We make parts and electronics for model aircraft and sell them in lots to dealers. Dealers now ask for a complete long-range FPV quadcopter: 10-inch propellers, flown by radio through a nose camera, sold without battery.

1. Volume: 10,000 a year, one model.
2. Battery: six cells, 22.2 V, up to 1.8 kg and 180 x 60 x 75 mm, with an XT60 plug. The pilot changes it in the field without tools.
3. Thrust: at least 1.5 times the weight with the heaviest battery, for as long as the battery lasts.
4. Strength: 42 N upward at each rotor, and 168 N on the battery's seat in a full-throttle climb.
5. Mass: under 1.2 kg without battery.
6. Transport: ready to fly but without battery, it fits a case 650 x 600 mm inside and 250 mm high.
7. Camera: the common 19 mm wide type with M2 side holes, set by the pilot anywhere from level to at least 30 degrees up.
8. Motors: four M3 holes on a 19 mm circle, 5 mm shaft with M5 thread, so that dealers can supply replacements.
9. Electronics: flight and speed controllers with holes 30.5 mm square; video transmitter with M2 holes 20 mm square; 868 MHz receiver with a 174 mm dipole; 160 mm video antenna on an SMA thread.
10. Ground: it stands and lands on flat ground without resting on wires, antennas or screws.
11. Repair: whatever a crash breaks in the structure is changed with hand tools, without soldering, from few kinds of spares.
12. Cost: at most 25 euros a set for the structure and its fixings, without motors, propellers, electronics and antennas.
13. Our shop has circuit-board assembly, sewing, lathes, machining centres, sheet routers, laser cutting, presses, 3D printers, and plastic and rubber moulding. Suppliers do castings, extrusions, tubes, composites, plating and all catalogue parts.

## Design

**What the aircraft has to carry**

At the limits of the brief it weighs 1.2 + 1.8 = 3.0 kg, or 29.4 N. Three load cases follow:
- Long climb: 1.5 x 29.4 = 44 N, or 11 N a rotor.
- Full throttle: 42 N a rotor, 168 N on the battery seat.
- Tumble: the whole weight, 29 N, sideways on one motor.

**Rotors, battery and frame**

1. **Rotors 329 mm apart across and 276 mm fore and aft.** The battery sits at blade height, so the discs must leave room for it. A 276 mm square would put the discs about 9 mm into each side of a 180 x 60 mm pack. The largest square that the case allows, 346 mm, makes each arm 30 mm longer and 1.6 times as flexible. The wide layout clears the pack by 16 mm a side and opens 75 mm between the front discs for the camera's view.

2. **Battery on top.** Below, it would need legs taller than its 75 mm, and it would take the landings. On top, two straps hold it on ribbed rubber pads, and the feet, drawn 8 mm high, need only keep the body off the ground.

3. **Four separate arms between two plates.** A one-piece cross needs a blank of about 375 x 310 mm, four times the sheet of four 230 x 32 mm strips, and one broken arm scraps it. All four arms are alike, two of them turned over, so one spare fits every corner.

4. **Phenolic laminate for every flat piece.** Carbon laminate is much stiffer. But if 8 mm carbon sheet costs about 500 euros a square metre, the 0.032 m2 for arms and feet takes 16 of the 25 euros before any cutting. Moulded glass-filled nylon, at about 5 GPa when damp, would bend more than phenolic at 8 GPa. Phenolic also does not conduct, so the dipole can be tied directly under an arm. The price is a soft arm.

5. **Arms 14 x 8 mm.** The narrow part ends 171 mm from the motor: 42 N x 171 mm / 149 mm3 = 48 MPa. I allow 50 MPa for a lasting load. A 12 mm wide arm would see 56 MPa and bear only 37 N, and a break could bring 3 kg down on someone. The tip rises about 15 mm at 42 N, and with 0.15 kg at its end the arm rings at about 22 Hz.

6. **Arm roots located by pins.** Two 2.5 mm dowels, 14.8 mm apart, fix each arm's angle in both plates; an M3 screw and a stack screw clamp it. The arms run at 35.5 degrees and meet 21 mm ahead of and behind the middle, which leaves the centre open for cooling air. A 3 mm brace joins front and rear arms on each side. With 29 N across an arm at its motor and the root taken as a hinge, it carries 29 x 190 / (132 x cos 35.5) = 51 N, so a knock is not left to one arm root.

7. **Plates of 3, 4 and 3 mm.** The lower plate carries the nose. The upper plate carries the tail: 27 N on the rear posts x 63 mm gives 30 MPa at the middle posts' holes, and 3 mm sheet would see 54 MPa. The top plate is 3 mm thick, on eight aluminium standoffs. With 88 % of the 168 N on its front pad it sees 40 MPa; 2.5 mm sheet would see 58 MPa, more than the 50 MPa I allow.

**Turning the propellers**

8. **Bought 3115 outrunners, 900 rpm/V, direct drive.** For 11 N, a 254 mm disc needs 11^1.5 / sqrt(2 x 1.225 x 0.0507) = 104 W in theory and, at 60 % efficiency, about 173 W at the shaft. At some 7,600 rpm that is 0.22 N m, against 0.35 N m rated. At the peak, 0.63 N m at 13,000 rpm is 858 W, which at the same efficiency gives nearer 32 N than 42 N. The frame load stays at 42 N. A screw and washer under the lower bearing take the rotor's lift.

9. **Current held to what the plug bears.** Four motors at 60 A would overload an XT60 and its 12 AWG wires. The flight controller limits the sum to 60 A, and to 120 A for 2 s. The long climb needs about 4 x 173 W / 0.85 / 22.2 V = 37 A. There is no fuse, since a blown one would drop the aircraft.

**Boards, camera and antennas**

10. **A 24 mm bay.** The speed controller lies under the flight controller, both on silicone grommets. The stack screws end 4 mm below the top plate. A 1,000 uF capacitor lies in a slot of the upper plate, joined by slack wires so that the boards stay free.

11. **Camera between two cheeks.** One M2 screw a side is the pivot; a second runs in an arc slot whose ends stop the tilt at 0 and 35 degrees.

12. **Soft tail holder.** It is of TPU, grips the rear standoffs and leans the video antenna back 30 degrees, so that a knock bends the holder first.

13. **Wires.** Three 16 AWG wires run along the top of each arm and rise to the speed controller in slack loops. The battery lead is tied to a standoff, which keeps a pull off the solder. Video and receiver plugs have five and four pins, so they cannot be swapped.

**Making**

- Arms, plates, braces, feet and cheeks: routed from sheet. Inside corners take the cutter's radius, and tab slots have relieved corners.
- Standoffs: turned from 6061-T6 bar, tapped at both ends, anodised.
- Tail holder: injection moulded, with draft and three slides.
- Battery pads: compression moulded in EPDM.
- Flight controller: six-layer board, reflowed on our line.
- Bought: motors, propellers, speed controller, camera, radio parts, straps, dowels, press nuts and screws.

**Assembly and service**

1. Press dowels into the arms, and nuts into the upper plate and feet.
2. Fit the four rear standoffs, transmitter and capacitor to the upper plate.
3. Lay the arms on the lower plate, lower the deck over the dowels and fit the screws.
4. Add front standoffs, braces, feet and motors. The M3 x 12 motor screws enter the 5 mm base by 4 mm and stay off the winding.
5. Fit and solder the speed controller; add flight controller, receiver and battery lead.
6. Press in the nose, slide in the tail holder and close the top plate.
7. Add pads, antennas, ties and straps. Set the current limit and low gains for the attitude control, and test before fitting propellers.

To change an arm, cut its ties (and the tape on the rear right one), take out four motor screws, two brace screws and the ten screws of the lower plate, four of them out of the stack's lock nuts, and draw the plate off the cheeks' tabs. The motor stays on its wires. We supply spare arms, feet and upper plates with their dowels and nuts pressed in.

**Check against the brief**

1. Volume: line capacity to be tested.
2. Battery: met. The pack clears the discs by 16 mm, a loop round it and the top plate takes about 275 mm of each 400 mm strap, and straps and plug open by hand.
3. Thrust: about 37 A of the 60 A allowed by estimate, and 45 A at 18 V, when the pack is nearly empty; to be tested.
4. Strength at the rotors: not shown yet, with 42 N x 171 mm / 149 mm3 = 48 MPa. That is only 4 % under the 50 MPa I allow, so a lasting 42 N is to be tested, and with it whether the plates clamp the arms' roots well enough. If not, the arms or the plates must be thicker.
   Battery seat: 23 MPa if both pads share 168 N. A pack centred between the rotors puts 88 % on the front pad, and a plain span then sees 58 x (2.5 / 3)^2 = 40 MPa, under the 50 MPa I allow. To be tested.
5. Mass: the pieces add up to about 1,025 g and the wires to some 50 g, together about 1.08 kg. Met by estimate; to be weighed.
6. Case: met, 583 x 530 x 214 mm.
7. Camera: met, 0 to 35 degrees.
8. Motor interface: met, four M3 holes on a 19 mm circle and a 5 mm shaft with M5.
9. Electronics: all fit, the controllers on holes 30.5 mm square and the video transmitter on holes 20 mm square; radio range to be tested.
10. Ground: met when standing, with about 2 mm under the dipole's ties. Landing: missed by estimate. The lower plate's screw heads stand 3.3 mm up, and the soft arms already give 0.7 mm under the standing weight, so a drop of under 10 mm brings the heads to the ground. The feet must be higher before release, and then tested. Long grass will touch the ties.
11. Repair: met without soldering, since spare arms, feet and upper plates come with their dowels and nuts pressed in. Eleven kinds of made piece cover the structure. An arm takes 16 screws, and for a new upper plate the capacitor must be cut out of its adhesive and bedded again.
12. Cost: not costed. Sheet, machining, moulding and fixings have to be priced against the 25 euros before release.

Other weak spots: the 22 Hz arms lie within the attitude control's band, so its gains are set low; to be proved in flight. For hard flying, the frame should be cut from carbon. The lens stands 2 mm ahead of its cheeks when level, and further when tilted. Boards and motors are not sealed against rain.

design.py (build123d, millimetres) builds the pieces and their assembly, and ends with product, the parts list, where each made piece names the folder of its shop programs. Its other words: bodies: what moves as one, the first standing still; joins: how the copies of a body hold; joints: a tree, each at 0 in the pose drawn; holds_by: the pair that keeps a setting, or hand, or load; stops: copies that meet at the end of a range; cables: drawn only; order: each copy with the way it comes from, and how far; show: about six seconds of the product at work; in_place: wound, tied or threaded where it sits; carries: the load of its use; yearly: how many are made in a year; spec: the ratings, loads, sizes and flows of such a product; drives: what moves each axis; tools: tool points with their payload; balances: it walks, flies, swims or balances. Part 1 of 2:

FILE: design.py
"""10-inch long-range FPV quadcopter. The nose points to -y; left and right are as seen from the front."""

import functools
import math

from build123d import *


# ---------------------------------------------------------------- frame
DIAGONAL, DIAGONAL_ANGLE = 430, 40
MOTOR_X = DIAGONAL / 2 * math.cos(math.radians(DIAGONAL_ANGLE))
MOTOR_Y = DIAGONAL / 2 * math.sin(math.radians(DIAGONAL_ANGLE))
ARM_ANGLE, ARM_W = 35.5, 14
ARM_T = 8
LOWER_T, UPPER_T = 3, 4  # the upper plate carries the tail and half of the battery
FOOT_T = ARM_T  # cut from the arms' sheet
TOP_T, BRACE_T, CHEEK_T = 3, 3, 2.5
SHORT_POST, POST_D = 24, 5
LONG_POST = ARM_T + UPPER_T + SHORT_POST
POST_THREAD, POST_DRILL = 9, 11
Z_ARM = FOOT_T
Z_DECK = Z_ARM + ARM_T
Z_LOWER = Z_ARM - LOWER_T
Z_BAY = Z_DECK + UPPER_T
Z_TOP = Z_BAY + SHORT_POST
Z_ROOF = Z_TOP + TOP_T
M3_HOLE, M2_HOLE, LEAD_IN = 3.2, 2.2, 0.3
PRESS_HOLE, KNURL_D, KNURL_L, KNURL_TEETH, PRESS_NUT_D, PRESS_NUT_H = 4.2, 4.7, 1.5, 18, 5.6, 1.5  # standard M3 broaching nut
NOSE_POST, ROOT_SCREW, MID_POST, TAIL_POST = (16.2, -82.5), (9.5, 28), (9.5, 43), (10, 106)
STACK_PITCH = 30.5  # standard 30.5 x 30.5 flight stack
WAIST = 22  # half the width of the plates beside the stack
AIR_HOLE = 10  # under the speed controller
ROOT_GAP = 0.2  # between the butting roots of two arms
DOWELS, DOWEL_D, DOWEL_PRESS, DOWEL_PLAY = [(4.5, 22), (17.5, 29)], 2.5, 0.02, 0.1  # pressed through an arm's root, they place it in both plates
DOWEL_L = ARM_T + 2 * LOWER_T
MOTOR_VENT = 8  # air to a motor's lower bearing
PAD_NECK, PAD_TIP, TIP_R = -22, 27.5, 2.2  # an arm's motor pad: where it begins, and its point
PAD_SIDE = [(-10.5, 11.5, 4), (-1, 9, 6), (6.5, 11, 3), (18, 6, 40)]  # along, across, radius
CORNER_R = 2.2  # inside corners of an arm, for a 4 mm cutter
EAR_U, EAR_V, EAR_PITCH = -58.3, -9.8, 8.5  # brace screws, along and across the arm from its motor
EAR_OUT, EAR_WALL = -13.5, 2  # the ear lies wholly under the brace's end
FOOT_L, FOOT_OUT, FOOT_IN, FOOT_R = 29, 10, -14.8, 5
NUT_POCKET_D, NUT_POCKET = 6.8, FOOT_T - 3
BRACE_IN, BRACE_WAIST, BRACE_END, BRACE_STRAIGHT = 115, 8.5, 17, 25
BRACE_WINDOW = [(8.4, 70.5), (11.2, 70.5), (13.5, 95), (7.7, 90.5)]
TAB_Y, TAB_L, TAB_RELIEF = -80.5, 5.5, 0.8
TAB_PRESS, TAB_PLAY = 0.05, 0.05  # a tab is tight along its slot, and slips in across it
NIP = 0.05  # the cheeks stand this far past each end of their standoffs, so that the plates clamp them
NOTCH_W, NOTCH_Y, HORN_Y = 14.4, 102, 113.5
GRIP_W, GRIP_L, GRIP_T, GRIP_R, GRIP_YS = 25, 32, 1, 1, (-8.8, 63)  # battery pads
RIBS, RIB_PITCH, RIB_ANGLE, RIB_FOOT, RIB_TOP, RIB_END = 24, 1.6, 45, 1.1, 0.7, 15
RIB_H = 0.8  # the ribs hold the battery clear of the screw heads

# ---------------------------------------------------------------- bought motor, 3115 class; heights above the arm
MOTOR_PCD = 19  # standard base: four M3 on a 19 circle
BASE_D, BASE_T, LEAD_SLOT, LEAD_SLOT_R, LEAD_SLOT_CORNER = 27, 5, 10, 8.6, 3.2
STEP_D, TUBE_D, TUBE_TOP, WEB_D = 15.6, 14, 23, 9.6
BEARING_D, BEARING_W, INNER_RING_D, OUTER_RING_D = 11, 5, 6.9, 7.3  # 685
BEARING_SEAT = BEARING_D - 0.012  # N7
BEARING_LOW, BEARING_HIGH = 3, TUBE_TOP - BEARING_W
STATOR_D, STATOR_H, STATOR_LOW, SLOTS, POLES = 31, 15, 8, 12, 14
YOKE_D, TOOTH_W, SHOE_T, SHOE_ARC = 17.2, 1.9, 1, 24
AIR_GAP, MAGNET_T, MAGNET_ARC, BOND = 0.25, 1.8, 21, 0.02
FINGER_L, FINGER_PLAY = 4, 0.1  # the bell's fingers between the magnets; their play in degrees
BELL_D, RING_LOW, RING_TOP, RING_EDGE = 37, 5.5, 25.2, 0.2
RING_BORE = STATOR_D + 2 * (AIR_GAP + MAGNET_T)
SPIGOT_BORE, SPIGOT_LOW, BELL_KNEE, BELL_UNDER, BELL_FLAT_D = 32.4, STATOR_LOW + STATOR_H, 25, 26.2, 26
BELL_RIM, BELL_EDGE, BELL_EDGE_D, BELL_CROWN, SEAT_D, PROP_SEAT = 25.8, 26.8, 34.6, 29.8, 15, 31.5
WINDOWS, WINDOW_IN, WINDOW_OUT, SPOKE_W, WINDOW_R = 5, 8.6, 15.4, 3, 2.2
SHAFT_D, SHAFT_TOP, SHAFT_THREAD, SHAFT_PITCH = 5, 48.5, 12, 0.8  # standard propeller shaft: 5 mm with M5
PROP_NUT_H = 5.8  # two and a half full threads stand past its nylon ring
COLLAR_D, HUB_BORE, HUB_PRESS, END_THREAD, END_DRILL = 6.8, 6, 0.025, 6.5, 8.5
FLANGE_D, FLANGE_LOW = 9, 24  # takes the propeller nut's clamp under the bell
JOURNAL_D, SHAFT_LOW = SHAFT_D - 0.008, BEARING_LOW - 0.1  # g6, and end float so that the end screw cannot load the balls
HUB_TOP, CENTRE_D = PROP_SEAT - 0.2, 2.6
WASHER_T, WASHER_BORE = 0.8, 3.2
CHAMFER = 0.3

# ---------------------------------------------------------------- bought propeller, 10 x 5, three blades
PROP_D, BLADES, HUB_D, HUB_H, PROP_BORE, ROOT_BLEND, HUB_EDGE = 254, 3, 21, 8.5, 5.05, 0.5, 0.3
HUB_BOSS_D, HUB_ROOM_D, HUB_RIB, HUB_SKIN, POCKET_BLEND, DRAFT = 9, 16.8, 1.3, 2.2, 0.5, 1  # coring under the hub
EDGE_LAND = 0.4  # thickness of both edges of a blade
# radius, leading edge (y, z), trailing edge (y, z), thickness; z from the middle of the hub
BLADE = [
    (5, 6.5, 2.0, -6.6, -2.8, 3.6),
    (15, 9.5, 3.7, -8.6, -3.4, 3.6),
    (25, 12.4, 6.0, -10.8, -5.0, 3.2),
    (35, 13.8, 6.7, -11.7, -6.0, 2.9),
    (45, 14.5, 5.9, -11.4, -5.4, 2.7),
    (55, 14.6, 4.7, -10.4, -4.3, 2.4),
    (65, 14.0, 3.7, -9.4, -3.4, 2.2),
    (75, 13.1, 3.0, -8.5, -2.8, 2.0),
    (85, 12.0, 2.4, -7.6, -2.3, 1.8),
    (95, 10.9, 1.9, -6.8, -1.8, 1.6),
    (105, 9.7, 1.5, -5.9, -1.4, 1.5),
    (115, 8.3, 1.2, -5.1, -1.1, 1.3),
    (125, 6.8, 0.9, -4.4, -0.9, 1.2),
    (135, 5.2, 0.7, -3.8, -0.7, 1.1),
]
CAMBER = 0.035
CHORD_STATIONS = (0, 0.04, 0.12, 0.3, 0.5, 0.75, 1)
TIP_RAKE = [(116, 9.2), (123.2, 5.6), (126, 0.5), (PROP_D / 2, -5.5)]

# name: side, end, hand (1 turns anticlockwise from above), angle of a blade, angle of a bell window
ROTORS = {
    "front left": (-1, -1, -1, 97, -105),
    "front right": (1, -1, 1, 80, -100),
    "rear right": (1, 1, -1, 56, -90),
    "rear left": (-1, 1, 1, 38, 15),
}

# ---------------------------------------------------------------- camera, 19 mm micro size
CAMERA_W, CAMERA_Y, CAMERA_Z, CAMERA_TILT, LOCK_R = 19, -93, Z_ARM + LONG_POST / 2, 35, 6
CAMERA_THREAD, M2_WASHER_T = 4.2, 0.3
LENS_THREAD, LENS_PITCH, LENS_SEAT, LENS_BACK = 12, 0.5, 5, 2.2  # standard M12 lens mount
CHEEK_X = (CAMERA_W + CHEEK_T) / 2

# ---------------------------------------------------------------- electronics
BOARD_T, GROMMET_D, GROMMET_HOLE, GROMMET_LIP = 1.6, 6.2, 4, 2.5
GROMMET_H = 2 * GROMMET_LIP + BOARD_T
Z_ESC = Z_BAY + PRESS_NUT_H + GROMMET_LIP
Z_FC = Z_ESC + GROMMET_H
ESC_W, ESC_L, PHASE_X, PHASE_PITCH, BATTERY_PAD = 42, 43, 20.2, 5.1, (4.2, 24.2)
FC_W, FC_R = 38, 3.5
FC_SOCKETS = {"esc": (0, -FC_W / 2), "camera": (0, -FC_W / 2), "video": (FC_W / 2, 0), "radio": (0, FC_W / 2), "usb": (-FC_W / 2, 0)}
CAP_D, CAP_L, CAP_Y, CAP_Z, CAP_PITCH, CAP_LEG = 10, 20, 30.5, Z_BAY + 2.5, 5, 1.5
CAP_SLOT, BEAD_L, BEAD_LAP, BEAD_DEPTH = 10.8, 14, 1.2, 1.5  # a bead of adhesive on each side holds the can 1 clear of the slot's edges
RX_Y, RX_SIZE = 57, (18, 11, 4.5)
VTX_Y, VTX_W, VTX_PITCH, VTX_POST = 76.5, 27, 20, 4  # standard 20 x 20 pattern
PLUG_AT, PLUG_ANGLE, PLUG_RISE = (-53.5, 125, Z_BAY + 13.5), 132, 20  # rear of the XT60's cover
LEAD_Z, LEAD_ANGLE, LEAD_WAYPOINTS, SLEEVE_T = Z_BAY + 12, 115, [(-18, 61), (-36, 98)], 0.5  # the lead turns out ahead of the transmitter's fins
LEAD_D, LEAD_PITCH = 4, 4.1  # 12 AWG
WIRE_D, WIRE_PITCH, WIRE_RISE = 2.8, 2.85, 1.75
COAX_V = ARM_W / 2 - 0.9  # just inside the arm's edge

# ---------------------------------------------------------------- tail holder and antennas; lengths along the mast
Z_MAST = Z_TOP + 2.5  # the mast's lengths and the gusset's heights count from here
MAST_Y, MAST_LEAN, MAST_W, MAST_T, MAST_R, MAST_TOP, MAST_L, MAST_BLEND = 109.4, 30, 15.4, 13, 5, 32, 48, 2
HOLDER_FRONT, HOLDER_W, HOLDER_WALL, HOLDER_PLAY = 95.5, 29, 2, 0.3
JAW_GAP, JAW_R, JAW_LEAD = POST_D - 0.2, POST_D / 2 + HOLDER_WALL, 0.6  # its jaws grip the rear standoffs
TUNNEL_L, TUNNEL_DRAFT, HOLDER_DRAFT = 85, 0.5, 1
CHANNEL = [(2.2, -6, 0), (2.2, 11, 10), (4.6, 18, 6), (4.6, 23.5, 1.2)]  # across, along, radius
GUSSET_W, GUSSET_T = 17.6, 2.4  # over both ribs behind the mast, and each of them
POCKET_LOW, POCKET_HIGH = -18.6, 22
GUSSET = [(TAIL_POST[1], Z_BAY - Z_MAST, 0), (112.5, Z_BAY - Z_MAST, 0), (113.5, -24.8, 0), (126.5, 11.5, 3), (120.5, 16.5, 3), (TAIL_POST[1], -8.5, 0)]  # y, above Z_MAST, radius
PANEL_T, SMA_HOLE, SMA_D, SMA_PITCH, SMA_AF = 3, 6.6, 6.35, 0.706, 8  # SMA, 1/4-36 UNS
SMA_BARREL, SMA_NUT_T, SMA_PLUG_LOW, SMA_PLUG_L = 11, 2, 35.5, 8.5
STEM_D, STEM_TOP, RADOME_D, RADOME_L = 4.4, 167, 19.4, 21
SEAM_LOW, SEAM_HIGH, SEAM_W = 7.5, 14.5, 0.4  # the arched joint of the cap's two shells
DIPOLE_U, DIPOLE_L, DIPOLE_SKEW, DIPOLE_BODY_D = -87.5, 174, -3.5, 5
DIPOLE_HEAD, DIPOLE_STEM, DIPOLE_TIES = 7, 16, (-12, 5)  # its body and its two ties, along the arm from the elements

# ---------------------------------------------------------------- straps and ties
STRAP_W, STRAP_T, BUCKLE_L, BUCKLE_WIRE, BUCKLE_DIP = 20, 1.4, 17, 2.4, 10
# name: y, skew, lift off the top plate, the buckle's inner bar, the lower run's bends (x, z, radius), outer edge of the brace, end of the tail
STRAPS = {
    "front": (-44.3, 1.5, 0, (-113.5, Z_DECK + 11), [(-22, Z_TOP + 11.5, 30), (-56, Z_DECK - 24.8, -30)], -127.5, (-74, Z_DECK - 9.5)),
    "rear": (30.3, 0, 1.7, (-106.5, Z_DECK + 12.5), [(-16, Z_TOP + 17.5, 30), (-64, Z_DECK + 33.5, 30)], -125.4, (-77, Z_DECK - 8)),
}
STITCHES, STITCH_R = (5, 8, 14, 17), 0.35  # rows that sew a strap round its buckle, from the inner bar
TIE_W, TIE_T, TIE_HEAD = 2.5, 0.8, 3.8
TAPE_U, TAPE_W, TAPE_T = -143, 19, 0.4

UP = (Align.CENTER, Align.CENTER, Align.MIN)
DOWN = (Align.CENTER, Align.CENTER, Align.MAX)


# ================================================================ helpers
def outline(corners):
    """A face through corners (x, y, radius)."""
    with BuildSketch() as sketch:
        with BuildLine():
            FilletPolyline([c[:2] for c in corners], radius=[c[2] for c in corners], close=True)
        make_face()
    return sketch.sketch


def both_sides(half):
    return half + [(-x, y, r) for x, y, r in reversed(half)]


def pair(point):
    return [(-point[0], point[1]), point]


def four(point):
    return pair((point[0], -point[1])) + pair(point)


def section(points):
    """A half section (radius, height) to revolve about z."""
    with BuildSketch(Plane.XZ) as sketch:
        with BuildLine():
            Polyline(points, close=True)
        make_face()
    return sketch.sketch


def hexagon(across_flats):
    with BuildSketch() as sketch:
        RegularPolygon(across_flats / 2, 6, major_radius=False, rotation=30)
    return sketch.sketch


def polar(radius, angle):
    return radius * math.cos(math.radians(angle)), radius * math.sin(math.radians(angle))


def on_frame(u, v):
    """A point of the rear right arm, in the frame."""
    (ux, uy), (vx, vy) = polar(u, ARM_ANGLE), polar(v, ARM_ANGLE + 90)
    return MOTOR_X + ux + vx, MOTOR_Y + uy + vy


def on_arm(x, y):
    """A point of the frame, along and across the rear right arm."""
    c, s = polar(1, ARM_ANGLE)
    return (x - MOTOR_X) * c + (y - MOTOR_Y) * s, (y - MOTOR_Y) * c - (x - MOTOR_X) * s


def along_arm(x, v):
    """The point at x of the line that runs v beside the rear right arm's middle."""
    return on_frame((x - on_frame(0, v)[0]) / polar(1, ARM_ANGLE)[0], v)


STACK_SCREW = (STACK_PITCH / 2, STACK_PITCH / 2)
FRONT_POST = (ROOT_SCREW[0], -ROOT_SCREW[1])
EAR_SCREWS = [(EAR_U + k * EAR_PITCH / 2, EAR_V) for k in (-1, 1)]
MOTOR_SCREWS = [polar(MOTOR_PCD / 2, 45 + 90 * k) for k in range(4)]
DOWEL_PLACES = [p for dowel in DOWELS for p in four(dowel)]
VTX_SCREWS = [(x, VTX_Y + y) for x, y in four((VTX_PITCH / 2, VTX_PITCH / 2))]
MAST = Plane((0, MAST_Y, Z_MAST), x_dir=(1, 0, 0), z_dir=(0, *polar(1, 90 - MAST_LEAN)))


def tab_slots():
    """For the cheeks' tabs. The corners are relieved, so that a tab bears on straight faces."""
    wide, long, inset = CHEEK_T + TAB_PLAY, TAB_L - TAB_PRESS, 1.4 * TAB_RELIEF
    with BuildSketch() as sketch:
        with Locations(pair((CHEEK_X, TAB_Y))):
            Rectangle(wide, long)
            with GridLocations(wide - inset, long - inset, 2, 2):
                Circle(TAB_RELIEF)
    return sketch.sketch


def lead_in(diameter):
    """The sizes of a through hole with a chamfered mouth."""
    return diameter / 2, diameter / 2 + LEAD_IN, None, 90


def mouths(points, z, down=False):
    """Places on the face at that height, which looks up or down."""
    return [Location((*p, z), (180 * down, 0, 0)) for p in points]


# ================================================================ frame
def make_arm():
    """One solid piece serves all four corners, two of them turned over. The motor's axis is the origin, x runs outward, the brace's ear lies at -y."""
    edge, ear_from, ear_to = ARM_W / 2, EAR_SCREWS[0][0] - M3_HOLE / 2 - EAR_WALL, EAR_SCREWS[1][0] + M3_HOLE / 2 + EAR_WALL
    side = [(PAD_NECK, edge, 8), *PAD_SIDE]
    pad = [*side, (PAD_TIP, 0, TIP_R), *((u, -v, r) for u, v, r in reversed(side))]
    ear = [(ear_to + 2.5, -edge, CORNER_R), (ear_to - 1, EAR_OUT, 3), (ear_from, EAR_OUT, 3), (ear_from, -edge, CORNER_R)]
    root = [(*along_arm(29, -edge), 8), (20.5, 24, 6), (20.5, 10, 4), (9, 10, 4), (ROOT_GAP / 2, 19, 2), (*along_arm(ROOT_GAP / 2, edge), 1)]
    with BuildPart() as arm:
        with BuildSketch():
            add(outline([*pad, *ear, *((*on_arm(x, y), r) for x, y, r in root)]))
            Circle(MOTOR_VENT / 2, mode=Mode.SUBTRACT)
        extrude(amount=ARM_T)
        with Locations(mouths([*MOTOR_SCREWS, *EAR_SCREWS, on_arm(*ROOT_SCREW), on_arm(*STACK_SCREW)], ARM_T)):
            Hole(M3_HOLE / 2)
        with Locations(mouths([on_arm(*p) for p in DOWELS], ARM_T)):
            CounterSinkHole(*lead_in(DOWEL_D - DOWEL_PRESS))
    return arm.part


def make_foot():
    with BuildPart() as foot:
        with BuildSketch():
            add(outline(both_sides([(FOOT_L / 2 - 6.5, FOOT_IN, FOOT_R), (FOOT_L / 2, 0, FOOT_R), (FOOT_L / 2, FOOT_OUT, FOOT_R)])))
        extrude(amount=FOOT_T)
        with Locations(Plane.XY.rotated((0, 180, 0))):
            with Locations(pair((EAR_PITCH / 2, EAR_V))):
                CounterBoreHole(PRESS_HOLE / 2, NUT_POCKET_D / 2, NUT_POCKET)
    return foot.part


def make_brace():
    """The right brace, where it lies in the frame."""
    lap = -ARM_W / 2 + 1.2
    half = [(*along_arm(BRACE_IN, lap), 3), (*along_arm(BRACE_IN + BRACE_END, lap), 3), (BRACE_IN + BRACE_WAIST, BRACE_STRAIGHT, 100)]
    with BuildPart() as brace:
        with BuildSketch():
            add(outline(half + [(x, -y, r) for x, y, r in reversed(half)]))
            for end in (-1, 1):
                with BuildLine():
                    FilletPolyline([(BRACE_IN + x, y * end) for x, y in BRACE_WINDOW], radius=1.2, close=True)
                make_face(mode=Mode.SUBTRACT)
        extrude(amount=BRACE_T)
        with Locations(mouths([(x, y * end) for x, y in (on_frame(*p) for p in EAR_SCREWS) for end in (-1, 1)], BRACE_T)):
            CounterSinkHole(*lead_in(M3_HOLE))
    return brace.part


def make_lower_plate():
    nose = [(6, -97.5, 3), (10.5, -100, 2.5), (14, -97, 3), (18.6, -89.5, 8), (20.8, -81, 5), (15.5, -73, 5)]
    middle = [(15.5, -46, 4), (26, -38.5, 4), (WAIST, -22, 12), (WAIST, 20, 12), (28, 33, 4), (21, 41, 4), (13, 35.5, 4)]
    with BuildPart() as plate:
        with BuildSketch():
            add(outline(both_sides(nose + middle)))
            add(tab_slots(), mode=Mode.SUBTRACT)
            with Locations((0, -58)):
                SlotOverall(30, 12, rotation=90, mode=Mode.SUBTRACT)
            Circle(AIR_HOLE / 2, mode=Mode.SUBTRACT)
        extrude(amount=LOWER_T)
        with Locations(mouths(pair(NOSE_POST) + four(ROOT_SCREW) + four(STACK_SCREW), LOWER_T)):
            CounterSinkHole(*lead_in(M3_HOLE))
        with Locations(mouths(DOWEL_PLACES, LOWER_T)):
            CounterSinkHole(*lead_in(DOWEL_D + DOWEL_PLAY))
    return plate.part


def make_upper_plate():
    lobes = [(25, -33.5, 5), (24, -25, 5), (WAIST, -19, 8), (WAIST, 20, 8), (28, 27, 5), (27, 37, 5), (18, 42, 10)]
    tail = [(17.5, 56, 40), (13.5, 82, 40), (13.5, 111, 4)]
    with BuildPart() as plate:
        with BuildSketch():
            add(outline(both_sides(lobes + tail)))
            Circle(AIR_HOLE / 2, mode=Mode.SUBTRACT)
            with Locations((0, CAP_Y + CAP_L / 2)):
                RectangleRounded(CAP_SLOT, CAP_L + 2, 2.2, mode=Mode.SUBTRACT)  # the capacitor lies in it
            with Locations((0, VTX_Y)):
                SlotOverall(20, 10, rotation=90, mode=Mode.SUBTRACT)  # air to the transmitter
            with Locations(*pair(ROOT_SCREW), *four(STACK_SCREW)):
                Circle(PRESS_HOLE / 2, mode=Mode.SUBTRACT)  # square-edged, for the knurl to cut into
            with Locations(VTX_SCREWS):
                Circle(M2_HOLE / 2, mode=Mode.SUBTRACT)
        extrude(amount=UPPER_T)
        with Locations(mouths(pair(FRONT_POST) + pair(MID_POST) + pair(TAIL_POST), 0, down=True)):
            CounterSinkHole(*lead_in(M3_HOLE))
        with Locations(mouths(DOWEL_PLACES, 0, down=True)):
            CounterSinkHole(*lead_in(DOWEL_D + DOWEL_PLAY))
    return plate.part


def make_top_plate():
    nose = [(5.5, -83.5, 8), (10, -91, 2), (17.5, -88.5, 5), (21, -81, 4), (16, -74, 3)]
    waist = [(16, -28, 4), (13.3, -22, 4), (13.3, 13, 6), (16, 20, 6), (16, 62, 4), (12.8, 67, 5)]
    tail = [(12.6, 88, 5), (15.5, 94.5, 4), (12.5, 110.5, 3), (NOTCH_W / 2, HORN_Y, 1.5), (NOTCH_W / 2, NOTCH_Y, 1.6)]
    with BuildPart() as plate:
        with BuildSketch():
            add(outline(both_sides(nose + waist + tail)))
            add(tab_slots(), mode=Mode.SUBTRACT)
            with Locations((0, -57)):
                SlotOverall(34, 8.4, rotation=90, mode=Mode.SUBTRACT)
            with Locations((0, 94.5)):
                Circle(SMA_HOLE / 2, mode=Mode.SUBTRACT)
        extrude(amount=TOP_T)
        with Locations(mouths(pair(NOSE_POST) + pair(FRONT_POST) + pair(MID_POST) + pair(TAIL_POST), TOP_T)):
            CounterSinkHole(*lead_in(M3_HOLE))
    return plate.part


def make_cheek():
    """Lying flat: x and y are the frame's y and z."""
    rear, end_play, low, high = -72, 1, Z_ARM - NIP, Z_TOP + NIP
    with BuildPart() as cheek:
        with BuildSketch() as tabs:
            with Locations((TAB_Y, (Z_LOWER + Z_ROOF) / 2)):
                Rectangle(TAB_L, Z_ROOF - Z_LOWER)
            chamfer(tabs.vertices(), LEAD_IN)
            add(outline([(rear, low, 1), (rear, high, 1), (-90, high, 2), (-103.5, CAMERA_Z + 4.5, 9), (-103.5, CAMERA_Z - 8.5, 9), (-98, low, 2)]))
            with Locations([(TAB_Y + k * (TAB_L / 2 + TAB_RELIEF), z) for k in (-1, 1) for z in (low, high)]):
                Circle(TAB_RELIEF, mode=Mode.SUBTRACT)  # lets the cutter clear the tabs' roots
            with Locations((TAB_Y, CAMERA_Z)):
                SlotOverall(20, 7, rotation=90, mode=Mode.SUBTRACT)
            with Locations((CAMERA_Y, CAMERA_Z)):
                Circle(M2_HOLE / 2, mode=Mode.SUBTRACT)
            with BuildLine(mode=Mode.PRIVATE) as swing:
                CenterArc((CAMERA_Y, CAMERA_Z), LOCK_R, 270 - CAMERA_TILT + end_play, CAMERA_TILT - 2 * end_play)
            SlotArc(swing.edge(), M2_HOLE, mode=Mode.SUBTRACT)  # its ends are the tilt's stops
        extrude(amount=CHEEK_T)
    return cheek.part


def standoff(length):
    with BuildPart() as post:
        Cylinder(POST_D / 2, length, align=UP)
        chamfer(post.edges().filter_by(GeomType.CIRCLE), 0.2)
        for end in (Plane.XY.offset(length), Plane.XY.rotated((180, 0, 0))):
            with Locations(end):
                Hole(1.25, POST_DRILL)
                Hole(1.5, POST_THREAD)
    return post.part


def make_long_standoff():
    return standoff(LONG_POST)


def make_short_standoff():
    return standoff(SHORT_POST)


def make_battery_pad():
    """A thin sheet with slanted ribs that grip the battery."""
    with BuildPart() as ribs:
        with BuildSketch(Plane((0, 0, GRIP_T), x_dir=polar(1, RIB_ANGLE + 90), z_dir=polar(1, RIB_ANGLE))):
            with GridLocations(RIB_PITCH, 0, RIBS, 1):
                Polygon((-RIB_FOOT / 2, 0), (RIB_FOOT / 2, 0), (RIB_TOP / 2, RIB_H), (-RIB_TOP / 2, RIB_H), align=None)
        extrude(amount=GRIP_L, both=True)
        with BuildSketch(Plane.XY.offset(GRIP_T)):
            Rectangle(GRIP_W - GRIP_R, GRIP_L - GRIP_R)
        extrude(amount=RIB_H, taper=RIB_END, mode=Mode.INTERSECT)
    with BuildPart() as pad:
        with BuildSketch():
            RectangleRounded(GRIP_W, GRIP_L, GRIP_R)
        extrude(amount=GRIP_T)
        add(ribs.part)
    return pad.part


def holder_tunnel():
    """The SMA socket slides up it, and its flats hold the socket against turning."""
    panel = MAST.offset(MAST_TOP - PANEL_T)
    with BuildPart() as tunnel:
        extrude(panel * Rotation(0, 0, 30) * hexagon(SMA_AF + HOLDER_PLAY), amount=TUNNEL_L, dir=-MAST.z_dir, taper=-TUNNEL_DRAFT)
        with Locations(panel):
            Cylinder(SMA_HOLE / 2, PANEL_T, align=UP)
    return tunnel.part


def holder_channel(depth):
    """The mast's open front, with a window under the socket."""
    with BuildPart() as channel:
        with BuildSketch(Plane(MAST.origin, x_dir=MAST.x_dir, z_dir=-MAST.y_dir)):
            add(outline(both_sides(CHANNEL)))
        extrude(amount=depth)
    return channel.part


def holder_hollow(front):
    """Between the wings, toward the transmitter"""
    (x, y), wing = TAIL_POST, HOLDER_W / 2 - HOLDER_WALL
    with BuildPart() as hollow:
        for up in (0, SHORT_POST):
            lean = up * math.tan(math.radians(HOLDER_DRAFT))
            with BuildSketch(Plane.XY.offset(Z_BAY + up)):
                add(outline(both_sides([(wing - lean, front, 0), (wing - lean, y - JAW_R, 2), (x - JAW_R - lean, y - JAW_R, 2), (x - JAW_R - lean, y + JAW_R - HOLDER_WALL, 1.5)])))
        loft(ruled=True)
    return hollow.part


def holder_pocket(depth):
    """Between the two ribs behind the mast"""
    with BuildPart() as pocket:
        with BuildSketch(Plane(MAST.from_local_coords((0, MAST_T / 2, POCKET_LOW)), x_dir=-MAST.x_dir, z_dir=MAST.y_dir)):
            RectangleRounded(GUSSET_W - 2 * GUSSET_T, POCKET_HIGH - POCKET_LOW, 1, align=(Align.CENTER, Align.MIN))
        extrude(amount=depth, taper=-HOLDER_DRAFT)
        split(bisect_by=Plane.XZ.offset(-TAIL_POST[1] - JAW_R), keep=Keep.BOTTOM)
    return pocket.part


def make_tail_holder():
    """Where it stands in the frame. Its two jaws open sideways and slide down the standoffs; the top plate shuts it in."""
    notch, horn, (x, y) = NOTCH_W / 2 - HOLDER_PLAY, HORN_Y + HOLDER_PLAY, TAIL_POST
    with BuildPart() as gusset:
        with BuildSketch(Plane.YZ):
            add(outline([(u, Z_MAST + v, r) for u, v, r in GUSSET]))
        extrude(amount=GUSSET_W / 2, both=True)
        fillet([e for face in gusset.faces().filter_by(Axis.X) for e in face.edges() if e.center().Z > Z_BAY + 1 and e.center().Y > y + 1], 1)
    with BuildPart() as holder:
        with BuildSketch(MAST.offset(MAST_TOP)):
            RectangleRounded(MAST_W, MAST_T, MAST_R)
        extrude(amount=-MAST_L)
        fillet(holder.faces().sort_by(Axis(MAST.origin, MAST.z_dir))[-1].edges(), MAST_BLEND)
        add(gusset.part)
        with BuildSketch(Plane.XY.offset(Z_BAY)):
            add(outline(both_sides([(HOLDER_W / 2, HOLDER_FRONT, 1), (HOLDER_W / 2, y, 0), (x + POST_D / 2, y, 0), (x + POST_D / 2, y + JAW_R, 1.5)])))
        extrude(amount=SHORT_POST)
        with BuildSketch(Plane.XY.offset(Z_TOP)):  # room for the top plate to come down
            add(outline(both_sides([(HOLDER_W, HOLDER_FRONT - 5, 0), (HOLDER_W, horn, 0), (notch, horn, 0), (notch, NOTCH_Y + HOLDER_PLAY, 1.6)])))
        extrude(amount=MAST_TOP, mode=Mode.SUBTRACT)
        for flare, high in ((0, SHORT_POST), (JAW_LEAD, JAW_LEAD)):
            with BuildSketch(Plane.XY.offset(Z_BAY)):
                with Locations(pair((x + POST_D, y))):
                    SlotCenterToCenter(2 * POST_D, JAW_GAP + 2 * flare)
            extrude(amount=high, taper=45 * bool(flare), mode=Mode.SUBTRACT)
        add([holder_hollow(HOLDER_FRONT - 5), holder_pocket(2 * MAST_T), holder_tunnel(), holder_channel(MAST_T)], mode=Mode.SUBTRACT)
    return holder.part


# ================================================================ motor, bought as one balanced and tested unit
def make_motor_base():
    bore, web, c = BEARING_SEAT / 2, WEB_D / 2, CHAMFER
    with BuildPart() as base:
        revolve(section([
            (bore + c, 0), (BASE_D / 2 - c, 0), (BASE_D / 2, c), (BASE_D / 2, BASE_T), (STEP_D / 2, BASE_T), (STEP_D / 2, STATOR_LOW),
            (TUBE_D / 2, STATOR_LOW), (TUBE_D / 2, TUBE_TOP - c), (TUBE_D / 2 - c, TUBE_TOP), (bore + c, TUBE_TOP), (bore, TUBE_TOP - c),
            (bore, BEARING_HIGH), (web, BEARING_HIGH), (web, BEARING_LOW + BEARING_W), (bore, BEARING_LOW + BEARING_W), (bore, c)]), Axis.Z)
        with BuildSketch():  # four slots let air in, and one of them the leads out
            with PolarLocations(LEAD_SLOT_R, 4):
                RectangleRounded(BASE_D, LEAD_SLOT, LEAD_SLOT_CORNER, align=(Align.MIN, Align.CENTER))
            with Locations(MOTOR_SCREWS):
                Circle(1.5)
        extrude(amount=BASE_T, mode=Mode.SUBTRACT)
    return base.part


def make_stator():
    with BuildPart() as stator:
        with BuildSketch(Plane.XY.offset(STATOR_LOW)):
            Circle(STATOR_D / 2)
            Circle(STATOR_D / 2 - SHOE_T, mode=Mode.SUBTRACT)
            with PolarLocations(STATOR_D / 2, SLOTS, start_angle=180 / SLOTS):
                Rectangle(4 * SHOE_T, math.radians(360 / SLOTS - SHOE_ARC) * STATOR_D / 2, mode=Mode.SUBTRACT)
            with PolarLocations(0, SLOTS):
                Rectangle((STATOR_D - SHOE_T) / 2, TOOTH_W, align=(Align.MIN, Align.CENTER))
            Circle(YOKE_D / 2)
            Circle(TUBE_D / 2 + BOND, mode=Mode.SUBTRACT)
        extrude(amount=STATOR_H)
        chamfer([e for e in stator.edges().filter_by(GeomType.CIRCLE) if e.radius < STEP_D / 2], CHAMFER)
    return stator.part


def make_winding():
    """Twelve coils, the ring of their links, and the joint to the three leads at -x."""
    first, layer, middle = YOKE_D / 2 + 0.3, 1.25, STATOR_LOW + STATOR_H / 2
    with BuildPart() as coil:
        for k in range(4):
            radius = first + k * layer
            wide = 2 * radius * math.tan(math.pi / SLOTS) - 0.3
            with BuildSketch(Plane.YZ.offset(radius)):
                with Locations((0, middle)):
                    RectangleRounded(wide, STATOR_H + wide - TOOTH_W, wide / 2 - 0.6)
                    Rectangle(TOOTH_W, STATOR_H, mode=Mode.SUBTRACT)
            extrude(amount=layer)
    with BuildPart() as winding:
        with PolarLocations(0, SLOTS):
            add(coil.part)
        revolve(section([(STEP_D / 2 + 0.4, 6), (first + 0.8, 6), (first + 0.8, 7.4), (STEP_D / 2 + 0.4, 7.4)]), Axis.Z)
        with Locations((-11.75, 0, 0.3)):
            Box(3.5, 3 * WIRE_PITCH - 0.5, 6.4, align=UP)
    return winding.part


def make_lead_sleeve():
    with BuildPart() as sleeve:
        with BuildSketch(Plane.YZ.offset(-BASE_D / 2)):
            with Locations((0, WIRE_RISE)):
                SlotCenterToCenter(2 * WIRE_PITCH, 2 * WIRE_RISE)
                SlotCenterToCenter(2 * WIRE_PITCH, WIRE_D + 0.1, mode=Mode.SUBTRACT)
        extrude(amount=-13)
    return sleeve.part


def make_bell():
    """The magnets butt on its spigot, and a finger between each two keeps their pitch."""
    bore, spigot, c, tip = HUB_BORE / 2, RING_BORE / 2 - BOND, CHAMFER, SPIGOT_LOW - FINGER_L
    with BuildPart() as finger:
        revolve(section([(SPIGOT_BORE / 2, tip), (spigot - c, tip), (spigot, tip + c), (spigot, SPIGOT_LOW), (SPIGOT_BORE / 2, SPIGOT_LOW)]), Axis.Z, 360 / POLES - MAGNET_ARC - 2 * FINGER_PLAY)
    with BuildPart() as bell:
        revolve(section([
            (bore + c, BELL_UNDER), (BELL_FLAT_D / 2, BELL_UNDER), (SPIGOT_BORE / 2, BELL_KNEE), (SPIGOT_BORE / 2, SPIGOT_LOW),
            (spigot, SPIGOT_LOW), (spigot, RING_TOP), (BELL_D / 2, RING_TOP), (BELL_D / 2, BELL_RIM), (BELL_EDGE_D / 2, BELL_EDGE),
            (SEAT_D / 2, BELL_CROWN), (SEAT_D / 2, PROP_SEAT), (bore, PROP_SEAT), (bore, BELL_UNDER + c)]), Axis.Z)
        extrude(bell_windows(), amount=PROP_SEAT, mode=Mode.SUBTRACT)
        with PolarLocations(0, POLES, start_angle=MAGNET_ARC + FINGER_PLAY):
            add(finger.part)
    return bell.part


def bell_windows():
    with BuildSketch() as windows:
        Circle(WINDOW_OUT)
        Circle(WINDOW_IN, mode=Mode.SUBTRACT)
        with PolarLocations(0, WINDOWS, start_angle=180 / WINDOWS):
            Rectangle(BELL_D, SPOKE_W, align=(Align.MIN, Align.CENTER), mode=Mode.SUBTRACT)
        fillet([v for v in windows.vertices() if abs(v.Y) > 1e-6], WINDOW_R)
    return windows.sketch


def make_flux_ring():
    inner, outer, c = RING_BORE / 2, BELL_D / 2, RING_EDGE
    with BuildPart() as ring:
        revolve(section([(inner, RING_LOW + c), (inner + c, RING_LOW), (outer - c, RING_LOW), (outer, RING_LOW + c), (outer, RING_TOP), (inner + c, RING_TOP), (inner, RING_TOP - c)]), Axis.Z)
    return ring.part


def make_magnet():
    """Magnetised radially; north and south faces take turns toward the stator."""
    inner, outer, top = STATOR_D / 2 + AIR_GAP, RING_BORE / 2 - BOND, STATOR_LOW + STATOR_H
    with BuildPart() as magnet:
        revolve(section([(inner, STATOR_LOW), (outer, STATOR_LOW), (outer, top), (inner, top)]), Axis.Z, MAGNET_ARC)
    return magnet.part


def make_shaft():
    r, journal, seat, c = SHAFT_D / 2, JOURNAL_D / 2, (HUB_BORE + HUB_PRESS) / 2, CHAMFER
    with BuildPart() as shaft:
        revolve(section([
            (0, SHAFT_LOW), (journal - c, SHAFT_LOW), (journal, SHAFT_LOW + c), (journal, TUBE_TOP), (COLLAR_D / 2, TUBE_TOP), (COLLAR_D / 2, FLANGE_LOW),
            (FLANGE_D / 2, FLANGE_LOW), (FLANGE_D / 2, BELL_UNDER), (seat, BELL_UNDER),
            (seat, HUB_TOP - c), (seat - c, HUB_TOP), (r, HUB_TOP), (r, SHAFT_TOP - 0.6), (r - 0.6, SHAFT_TOP),
            (CENTRE_D / 2, SHAFT_TOP), (0, SHAFT_TOP - CENTRE_D / 2)]), Axis.Z)
        with Locations(Plane.XY.offset(SHAFT_LOW).rotated((180, 0, 0))):
            Hole(1.25, END_DRILL)
            Hole(1.5, END_THREAD)
    return shaft.part


def make_shaft_washer():
    with BuildPart() as washer:
        Cylinder(COLLAR_D / 2, WASHER_T, align=UP)
        Hole(WASHER_BORE / 2)
    return washer.part


# ================================================================ propellers, bought balanced
def chord_point(row, share, side):
    """A point of a blade's section, that share of the chord behind the leading edge: side 1 on its back, -1 on its face, 0 on the camber line."""
    radius, lead_y, lead_z, trail_y, trail_z, thick = row
    rise = 4 * CAMBER * (lead_y - trail_y) * share * (1 - share)
    body = 2.6 * math.sqrt(share) * (1 - share)
    half = (EDGE_LAND + (thick - EDGE_LAND) * body) / 2
    return radius, lead_y + (trail_y - lead_y) * share, lead_z + (trail_z - lead_z) * share + rise + side * half


def chord_line(row, side):
    return Edge.make_spline([Vector(chord_point(row, s, side)) for s in CHORD_STATIONS], parameters=[s ** 0.75 for s in CHORD_STATIONS])


def blade_section(row):
    back, face = chord_line(row, 1), chord_line(row, -1)
    return Face(Wire([back, Edge.make_line(back @ 1, face @ 1), face, Edge.make_line(face @ 0, back @ 0)]))


@functools.cache
def make_propeller_ccw():
    """The origin is the middle of the hub."""
    with BuildPart() as blade:
        loft([blade_section(row) for row in BLADE])
        with BuildSketch():
            with BuildLine():
                tip = Spline(TIP_RAKE)
                Polyline(tip @ 1, (PROP_D / 2, -20), (PROP_D, -20), (PROP_D, 20), (TIP_RAKE[0][0], 20), tip @ 0)
            make_face()
        extrude(amount=HUB_H, both=True, mode=Mode.SUBTRACT)
    waist = HUB_D / 2 - HUB_H / 2 * math.tan(math.radians(DRAFT))
    with BuildPart() as propeller:
        revolve(section([(0, -HUB_H / 2), (waist, -HUB_H / 2), (HUB_D / 2, 0), (waist, HUB_H / 2), (0, HUB_H / 2)]), Axis.Z)
        fillet(propeller.edges().group_by(Axis.Z)[-1].filter_by(GeomType.CIRCLE), HUB_EDGE)
        with PolarLocations(0, BLADES):
            add(blade.part)
        fillet(propeller.edges(Select.NEW), ROOT_BLEND)
        with BuildSketch(Plane.XY.offset(-HUB_H / 2)) as pockets:
            Circle(HUB_ROOM_D / 2)
            Circle(HUB_BOSS_D / 2, mode=Mode.SUBTRACT)
            with PolarLocations(0, 2 * BLADES):
                Rectangle(HUB_D, HUB_RIB, align=(Align.MIN, Align.CENTER), mode=Mode.SUBTRACT)
            fillet(pockets.vertices(), 2 * POCKET_BLEND)
        extrude(amount=HUB_H - HUB_SKIN, taper=DRAFT, mode=Mode.SUBTRACT)
        fillet(propeller.edges(Select.LAST).group_by(Axis.Z)[-1], POCKET_BLEND)
        Hole(PROP_BORE / 2)
    return propeller.part


def make_propeller_cw():
    with BuildPart() as propeller:
        add(mirror(make_propeller_ccw(), Plane.XZ, mode=Mode.PRIVATE))
    return propeller.part


# ================================================================ boards
def make_flight_controller():
    with BuildPart() as board:
        with BuildSketch():
            RectangleRounded(FC_W, FC_W, FC_R)
            with Locations(four(STACK_SCREW)):
                Circle(GROMMET_HOLE / 2, mode=Mode.SUBTRACT)
        extrude(amount=BOARD_T)
    return board.part


def make_speed_controller():
    """Four channels: 24 transistors, gate drivers, processors, capacitor bank, shunt and signal socket."""
    with BuildPart() as esc:
        with BuildSketch():
            RectangleRounded(ESC_W, ESC_L, 3)
            with Locations((0, BATTERY_PAD[1] - 1)):
                RectangleRounded(17, 8, 1)
            with Locations(four(STACK_SCREW)):
                Circle(GROMMET_HOLE / 2, mode=Mode.SUBTRACT)
        extrude(amount=BOARD_T)
        transistors = four((14.6, 2.8)) + four((14.6, 8.4)) + four((8.4, 14.5))
        with Locations((0, 0, BOARD_T)):
            with Locations(transistors):
                Box(6, 5, 1, align=UP)
            with GridLocations(3.8, 2.2, 2, 9):
                Box(3.2, 1.6, 1.6, align=UP)
            with Locations((0, 16)):
                Box(5, 6.4, 0.9, align=UP)
        with Locations(transistors):
            Box(6, 5, 1, align=DOWN)
        with Locations(four((7.5, 6))):
            Box(4, 4, 0.9, align=DOWN)
        with Locations(four((2.4, 6))):
            Box(3, 3, 0.8, align=DOWN)
        with Locations((0, 2.2 - ESC_L / 2)):
            Box(10, 4.3, 2.9, align=DOWN)
    return esc.part


def solder_pad(length, width, height):
    with BuildPart() as pad:
        Box(length, width, height, align=UP)
        fillet(pad.edges().filter_by_position(Axis.Z, 0.1, height), min(length, width) * 0.4)
    return pad.part


def make_phase_pad():
    return solder_pad(3.6, 3.8, WIRE_D + 0.2)


def make_battery_terminal():
    return solder_pad(6, 5.4, 4.6)


def make_grommet():
    rim, neck = GROMMET_D / 2, GROMMET_HOLE / 2
    with BuildPart() as grommet:
        revolve(section([(1.5, 0), (rim - 0.4, 0), (rim, 0.4), (rim, GROMMET_LIP), (neck, GROMMET_LIP), (neck, GROMMET_LIP + BOARD_T), (rim, GROMMET_LIP + BOARD_T),
                         (rim, GROMMET_H - 0.4), (rim - 0.4, GROMMET_H), (1.5, GROMMET_H)]), Axis.Z)
    return grommet.part


def make_capacitor():
    """Lying along +y from its bung. Its legs are cut short, for a limp wire each."""
    with BuildPart() as capacitor:
        Cylinder(CAP_D / 2, CAP_L, rotation=(-90, 0, 0), align=UP)
        fillet(capacitor.edges().filter_by(GeomType.CIRCLE), 0.7)
        with Locations(pair((CAP_PITCH / 2, 0))):
            Cylinder(0.4, CAP_LEG, rotation=(90, 0, 0), align=UP)
    return capacitor.part


def make_capacitor_bead():
    """Elastic adhesive between the can and one edge of its slot. The origin is the can's middle"""
    edge, top, bottom = CAP_SLOT / 2, Z_BAY - CAP_Z, Z_BAY - CAP_Z - BEAD_DEPTH
    with BuildPart() as bead:
        with BuildSketch(Plane.XZ):
            add(outline([(2, bottom, 0), (edge, bottom, 0), (edge, top, 0), (edge + BEAD_LAP, top, 0), (edge + BEAD_LAP, top + 2, 1.5), (CAP_D / 2 - 0.5, 1, 0)]))
            Circle(CAP_D / 2, mode=Mode.SUBTRACT)
        extrude(amount=BEAD_L / 2, both=True)
    return bead.part


def make_receiver():
    with BuildPart() as receiver:
        Box(*RX_SIZE, align=UP)
        fillet(receiver.edges().filter_by(Axis.X), 1.2)
    return receiver.part


def make_transmitter():
    """Board on four tapped posts, under a finned heat sink."""
    posts = four((VTX_PITCH / 2, VTX_PITCH / 2))
    with BuildPart() as transmitter:
        with Locations(posts):
            Cylinder(2, VTX_POST, align=UP)
        with BuildSketch(Plane.XY.offset(VTX_POST)):
            RectangleRounded(VTX_W, VTX_W, 2.5)
        extrude(amount=4.5)
        with Locations((0, 0, VTX_POST + 4.5)):
            with GridLocations(1, 2.8, 1, 9):
                Box(VTX_W - 4, 1.1, 3, align=UP)
        with Locations(Plane.XY.rotated((180, 0, 0))):
            with Locations(posts):
                Hole(1, VTX_POST + 1)
    return transmitter.part


def make_battery_plug():
    """XT60: 15.6 by 8.1, pins 7.2 apart. It points along +x from the rear of its cover."""
    with BuildPart() as plug:
        with BuildSketch(Plane.YZ.offset(10)):
            add(outline([(-7.8, -4.05, 0.5), (5.2, -4.05, 0.5), (7.8, -1.6, 0.5), (7.8, 1.6, 0.5), (5.2, 4.05, 0.5), (-7.8, 4.05, 0.5)]))
        extrude(amount=17)
        with BuildSketch(Plane.YZ.offset(27)):
            add(outline([(-6.9, -3.2, 0.3), (4.9, -3.2, 0.3), (6.9, -1.3, 0.3), (6.9, 1.3, 0.3), (4.9, 3.2, 0.3), (-6.9, 3.2, 0.3)]))
            with Locations(pair((3.6, 0))):
                Circle(1.75, mode=Mode.SUBTRACT)
        extrude(amount=-8, mode=Mode.SUBTRACT)
        with BuildSketch(Plane.XY.offset(4.05)):  # finger grips
            with Locations([(x, -1.3) for x in (12, 14, 16)]):
                Rectangle(0.8, 10)
        extrude(amount=-0.3, mode=Mode.SUBTRACT)
    return plug.part


def make_plug_cover():
    with BuildPart() as cover:
        with BuildSketch(Plane.YZ):
            RectangleRounded(13.6, 7.4, 2.5)
        with BuildSketch(Plane.YZ.offset(10)):
            RectangleRounded(15.2, 8, 2.5)
        loft()
        with BuildSketch(Plane.YZ):
            SlotCenterToCenter(LEAD_PITCH, LEAD_D + 0.4)
        extrude(amount=10, mode=Mode.SUBTRACT)
    return cover.part


PLUG = Location(PLUG_AT, (0, 0, PLUG_ANGLE)) * Rotation(0, -PLUG_RISE, 0)
SLEEVE_H = LEAD_D + 0.4 + 2 * SLEEVE_T
TIE_REACH = POST_D / 2 + TIE_T + (LEAD_PITCH + SLEEVE_H) / 2
LEAD_TIE = Location((-MID_POST[0], MID_POST[1], LEAD_Z), (0, 0, LEAD_ANGLE)) * Pos(0, -TIE_REACH)  # x runs along the lead

def sleeve_path():
    start, free = (LEAD_TIE * Pos(-2, 0)).position, (LEAD_TIE * Pos(2, 0)).position
    points = [free, *(Vector(x, y, LEAD_Z - 0.5) for x, y in LEAD_WAYPOINTS), PLUG.position]
    return Wire([Edge.make_line(start, free), Edge.make_spline(points, tangents=[free - start, PLUG.x_axis.direction])])


def make_battery_sleeve():
    """Braid over the two battery wires, where it lies in the frame."""
    path = sleeve_path()
    with BuildPart() as sleeve:
        with BuildSketch(Plane(path @ 0, x_dir=polar(1, LEAD_ANGLE + 90), z_dir=path % 0)):
            SlotCenterToCenter(LEAD_PITCH, SLEEVE_H)
            SlotCenterToCenter(LEAD_PITCH, SLEEVE_H - 2 * SLEEVE_T, mode=Mode.SUBTRACT)
        sweep(path=path)
    return sleeve.part


def make_lead_tie():
    """A figure of eight round the lead and a standoff takes a pull off the solder joints"""
    with BuildPart() as tie:
        with BuildSketch(Plane.YZ):
            SlotCenterToCenter(LEAD_PITCH, SLEEVE_H + 2 * TIE_T)
        extrude(amount=TIE_W / 2, both=True)
        with Locations((0, TIE_REACH)):
            Cylinder(POST_D / 2 + TIE_T, TIE_W)
            Hole(POST_D / 2)
        with BuildSketch(Plane.YZ):
            SlotCenterToCenter(LEAD_PITCH, SLEEVE_H)
        extrude(amount=TIE_W, both=True, mode=Mode.SUBTRACT)
        with Locations((0, 0, SLEEVE_H / 2)):
            Box(TIE_HEAD, TIE_HEAD, TIE_HEAD, align=UP)
    return tie.part


# ================================================================ camera; the origin is its pivot, and it looks along -y
def make_camera():
    with BuildPart() as camera:
        with BuildSketch(Plane.XZ.offset(-2.3)):
            RectangleRounded(CAMERA_W, CAMERA_W, 1.5)
        extrude(amount=4.6)
        with Locations(Plane.XZ.offset(2.3)):
            Cone(9, 7, LENS_SEAT - 2.3, align=UP)
        with Locations(Plane.XZ.offset(LENS_SEAT)):
            Hole(LENS_THREAD / 2, LENS_SEAT - LENS_BACK + 1)
        for side in (Plane.YZ, Plane.YZ.rotated((0, 0, 180))):
            with Locations(side.offset(CAMERA_W / 2)):
                with Locations((0, 0), (0, -LOCK_R)):
                    Hole(1, CAMERA_THREAD)
    return camera.part


def make_lens():
    """M12 lens with its lock ring."""
    with BuildPart() as lens:
        revolve(section([(0, LENS_BACK), (LENS_THREAD / 2, LENS_BACK), (LENS_THREAD / 2, LENS_SEAT), (7, LENS_SEAT), (7, 7.5), (6, 7.5), (6, 9.5), (7.5, 10.5), (7.5, 12.6), (6.3, 12.6), (5.5, 11.9), (3, 12.4), (0, 12.6)]), Axis.Z)
    return lens.part


def make_camera_board():
    with BuildPart() as board:
        with BuildSketch(Plane.XZ.offset(-2.3)):
            RectangleRounded(CAMERA_W - 0.6, CAMERA_W - 0.2, 1.5)
        extrude(amount=-1.2)
        with Locations((-3, 3.5, 0)):
            Box(8, 1.2, 11, align=(Align.CENTER, Align.MIN, Align.CENTER))
    return board.part


CAMERA_PLUG = (4.2, 3.5, 7.8)


def make_camera_plug():
    with BuildPart() as plug:
        with Locations(CAMERA_PLUG):
            Box(9.6, 4.2, 3.2, align=(Align.CENTER, Align.MIN, Align.CENTER))
            with Locations((2, 0, 0)):
                Box(5.2, 5.2, 2.6, align=(Align.CENTER, Align.MIN, Align.CENTER))
    return plug.part


# ================================================================ antennas; those of the video stand on the mast's axis
def make_sma_socket():
    """The origin is the face of its hexagon."""
    with BuildPart() as socket:
        extrude(hexagon(SMA_AF), amount=-2)
        Cylinder(SMA_D / 2, SMA_BARREL, align=UP)
        Cylinder(2, 9, align=DOWN)
    return socket.part


def make_sma_nut():
    with BuildPart() as nut:
        extrude(hexagon(SMA_AF), amount=SMA_NUT_T)
        Hole(SMA_D / 2)
    return nut.part


SMA_ENGAGED = MAST_TOP - PANEL_T + SMA_BARREL - SMA_PLUG_LOW


def make_antenna_plug():
    with BuildPart() as plug:
        extrude(hexagon(SMA_AF), amount=SMA_PLUG_L - 2)
        Cylinder(3.8, SMA_PLUG_L, align=UP)
        Cylinder(SMA_D / 2, SMA_ENGAGED, align=UP, mode=Mode.SUBTRACT)
    return plug.part


def make_antenna_stem():
    low, r = SMA_PLUG_LOW + SMA_PLUG_L, STEM_D / 2
    with BuildPart() as stem:
        revolve(section([(0, low), (3.6, low), (3.6, low + 2), (3.1, low + 3.5), (3.1, low + 10), (2.8, low + 11), (2.8, low + 15), (r, low + 16.5), (r, STEM_TOP), (0, STEM_TOP)]), Axis.Z)
        for radius, up in ((3.1, 8.5), (2.8, 12), (2.8, 14)):  # grooves that let the boot bend
            with Locations((0, 0, low + up)):
                Torus(radius, 0.35, mode=Mode.SUBTRACT)
    return stem.part


def make_antenna_cap():
    out = RADOME_D / 2 + SEAM_W
    with BuildPart() as seam:
        with BuildSketch(Plane.XZ):
            with BuildLine(mode=Mode.PRIVATE) as arch:
                Spline((-out, SEAM_LOW), (0, SEAM_HIGH), (out, SEAM_LOW), tangents=[(1, 0.8), (1, -0.8)])
            trace(arch.line, SEAM_W)
        extrude(amount=out, both=True)
        Cylinder(RADOME_D / 2 - SEAM_W, RADOME_L, align=UP, mode=Mode.SUBTRACT)
    with BuildPart() as cap:
        with Locations((0, 0, 2)):
            Cylinder(RADOME_D / 2, RADOME_L, align=UP)
        fillet(cap.edges().filter_by(GeomType.CIRCLE), 5)
        Cylinder(3.8, 3, align=UP)
        add(seam.part, mode=Mode.SUBTRACT)
    return cap.part


def make_dipole():
    """Its elements run along y, its stem along -x."""
    with BuildPart() as dipole:
        Cylinder(0.75, DIPOLE_L - 4, rotation=(90, 0, 0))
        for end in (Plane.XZ, Plane.XZ.rotated((0, 0, 180))):
            with Locations(end):
                Cylinder(DIPOLE_BODY_D / 2, 9, align=UP)
                with Locations((0, 0, 9)):
                    Cone(DIPOLE_BODY_D / 2, 1.5, 5, align=UP)
                with Locations((0, 0, DIPOLE_L / 2 - 1.8)):
                    Cylinder(1.8, 13, align=DOWN)
                    Sphere(1.8)
        with Locations((DIPOLE_HEAD, 0, 0)):
            Box(DIPOLE_HEAD + DIPOLE_STEM, DIPOLE_BODY_D + 0.4, DIPOLE_BODY_D, align=(Align.MAX, Align.CENTER, Align.CENTER))
    return dipole.part


# ================================================================ straps and ties
def ribbon(turns, thickness):
    """A band that runs round turns (x, y, radius): a positive radius is passed clockwise, and the first and last have none."""
    ways = []
    for (x0, y0, r0), (x1, y1, r1) in zip(turns, turns[1:]):
        ways.append(math.degrees(math.atan2(y1 - y0, x1 - x0) + math.asin((r1 - r0) / math.hypot(x1 - x0, y1 - y0))))
    with BuildSketch(Plane.XZ) as sketch:
        with BuildLine():
            ends = []
            for side in (thickness / 2, -thickness / 2):
                at = lambda turn, way: Vector(turn[:2]) + Vector(polar(turn[2] + side, way + 90))
                for k, way in enumerate(ways):
                    Line(at(turns[k], way), at(turns[k + 1], way))
                    if k + 1 < len(ways):
                        TangentArc(at(turns[k + 1], way), at(turns[k + 1], ways[k + 1]), tangent=polar(1, way))
                ends.append((at(turns[0], ways[0]), at(turns[-1], ways[-1])))
            for a, b in zip(*ends):
                Line(a, b)
        make_face()
    return sketch.sketch


def strap(name):
    """Sewn round the buckle, over and under the top plate, under the left brace, through the buckle and back on its hooks."""
    _, _, lift, (x, z), bends, brace, tail = STRAPS[name]
    half, bar, plate, top = STRAP_T / 2, (BUCKLE_WIRE + STRAP_T) / 2, 16, Z_ROOF + lift
    edge = plate - (1 if lift else 0.2)
    dx, dz = polar(BUCKLE_L, 180 + BUCKLE_DIP)
    slope = (top + half - z - bar) / (-plate - x)
    turns = [
        (x + 20, z + bar + 20 * slope - STRAP_T - 0.15, 0), (x, z, bar), (-plate, top - 4, 4 + half), (edge, top - 1, 1 + half), (edge, Z_TOP, 1 + half),
        *bends, (-104, Z_DECK + 17, 20), (brace + 2, Z_DECK + 1, 3 + half), (x + dx, z + dz, -bar),
        (brace + 2, Z_DECK + 0.5, -(4.2 + STRAP_T + half)), (-104, tail[1] + 21, -20), (*tail, 0)]
    with BuildPart() as webbing:
        extrude(ribbon(turns, STRAP_T), amount=STRAP_W / 2, both=True)
        with Locations([(x + row, 0, z + bar + half + row * slope) for row in STITCHES]):
            Cylinder(STITCH_R, STRAP_W - 2, rotation=(90, 0, 0), mode=Mode.SUBTRACT)
    return webbing.part


def make_front_strap():
    return strap("front")


def make_rear_strap():
    return strap("rear")


def make_buckle():
    """The origin is the middle of its inner bar."""
    wide = STRAP_W + 4.5
    with BuildPart() as buckle:
        with BuildLine():
            FilletPolyline((0, -wide / 2), (0, wide / 2), (BUCKLE_L, wide / 2), (BUCKLE_L, -wide / 2), radius=2.2, close=True)
        with BuildSketch(Plane.XZ):
            Circle(BUCKLE_WIRE / 2)
        sweep()
    return buckle.part


def bundle(grow, under=0):
    """The section of an arm with its wires on top, and what is tied under it, seen along the arm."""
    top = 2 * WIRE_RISE - 0.25 + grow
    low = [(DIPOLE_BODY_D / 2 + 0.4 + grow * 0.6, -ARM_T - under - grow, grow)] if under else []
    return outline(both_sides(low + [(ARM_W / 2 + grow, -ARM_T - (grow * 0.3 if under else grow), grow), (ARM_W / 2 + grow, 0.9 + grow * 0.3, 0.5 + grow), (4.6 + grow * 0.6, top, 1 + grow)]))


def cable_tie(head, under=0):
    with BuildPart() as tie:
        with BuildSketch(Plane.YZ):
            add(bundle(TIE_T, under))
            add(bundle(0, under), mode=Mode.SUBTRACT)
        extrude(amount=TIE_W / 2, both=True)
        with BuildSketch(Plane.YZ):
            with Locations(head):
                RectangleRounded(TIE_HEAD, TIE_HEAD, 0.6)
        extrude(amount=TIE_HEAD / 2, both=True)
    return tie.part


def make_top_tie():
    return cable_tie((-ARM_W / 2 - TIE_HEAD / 2 - 0.2, 2))


def make_under_tie():
    return cable_tie((0, -ARM_T - TIE_HEAD / 2 - 0.2))


def make_dipole_tie():
    return cable_tie((-ARM_W / 2 - TIE_HEAD / 2 - 0.2, -ARM_T + 1), DIPOLE_BODY_D)


def make_tape_wrap():
    with BuildPart() as tape:
        with BuildSketch(Plane.YZ):
            add(bundle(TAPE_T))
            add(bundle(0), mode=Mode.SUBTRACT)
        extrude(amount=TAPE_W / 2, both=True)
    return tape.part


# ================================================================ standard parts
def button_screw(length):
    """ISO 7380, M3."""
    with BuildPart() as screw:
        with BuildSketch(Plane.XZ):
            with BuildLine():
                Polyline((1.3, 1.65), (0, 1.65), (0, -length), (1.15, -length), (1.5, 0.35 - length), (1.5, 0), (2.85, 0), (2.85, 0.25))
                RadiusArc((1.3, 1.65), (2.85, 0.25), 3.2)
            make_face()
        revolve(axis=Axis.Z)
        extrude(Plane.XY.offset(1.65) * hexagon(2), amount=-1.05, mode=Mode.SUBTRACT)
    return screw.part


def cap_screw(length):
    """ISO 4762, M2."""
    with BuildPart() as screw:
        revolve(section([(0, -length), (0.75, -length), (1, 0.25 - length), (1, 0), (1.9, 0), (1.9, 1.8), (1.75, 2), (0, 2)]), Axis.Z)
        extrude(Plane.XY.offset(2) * hexagon(1.5), amount=-1.1, mode=Mode.SUBTRACT)
    return screw.part


def make_camera_washer():
    """ISO 7089, M2: it spreads the screw's clamp over the cheek's slot"""
    with BuildPart() as washer:
        Cylinder(2.5, M2_WASHER_T, align=UP)
        Hole(M2_HOLE / 2)
    return washer.part
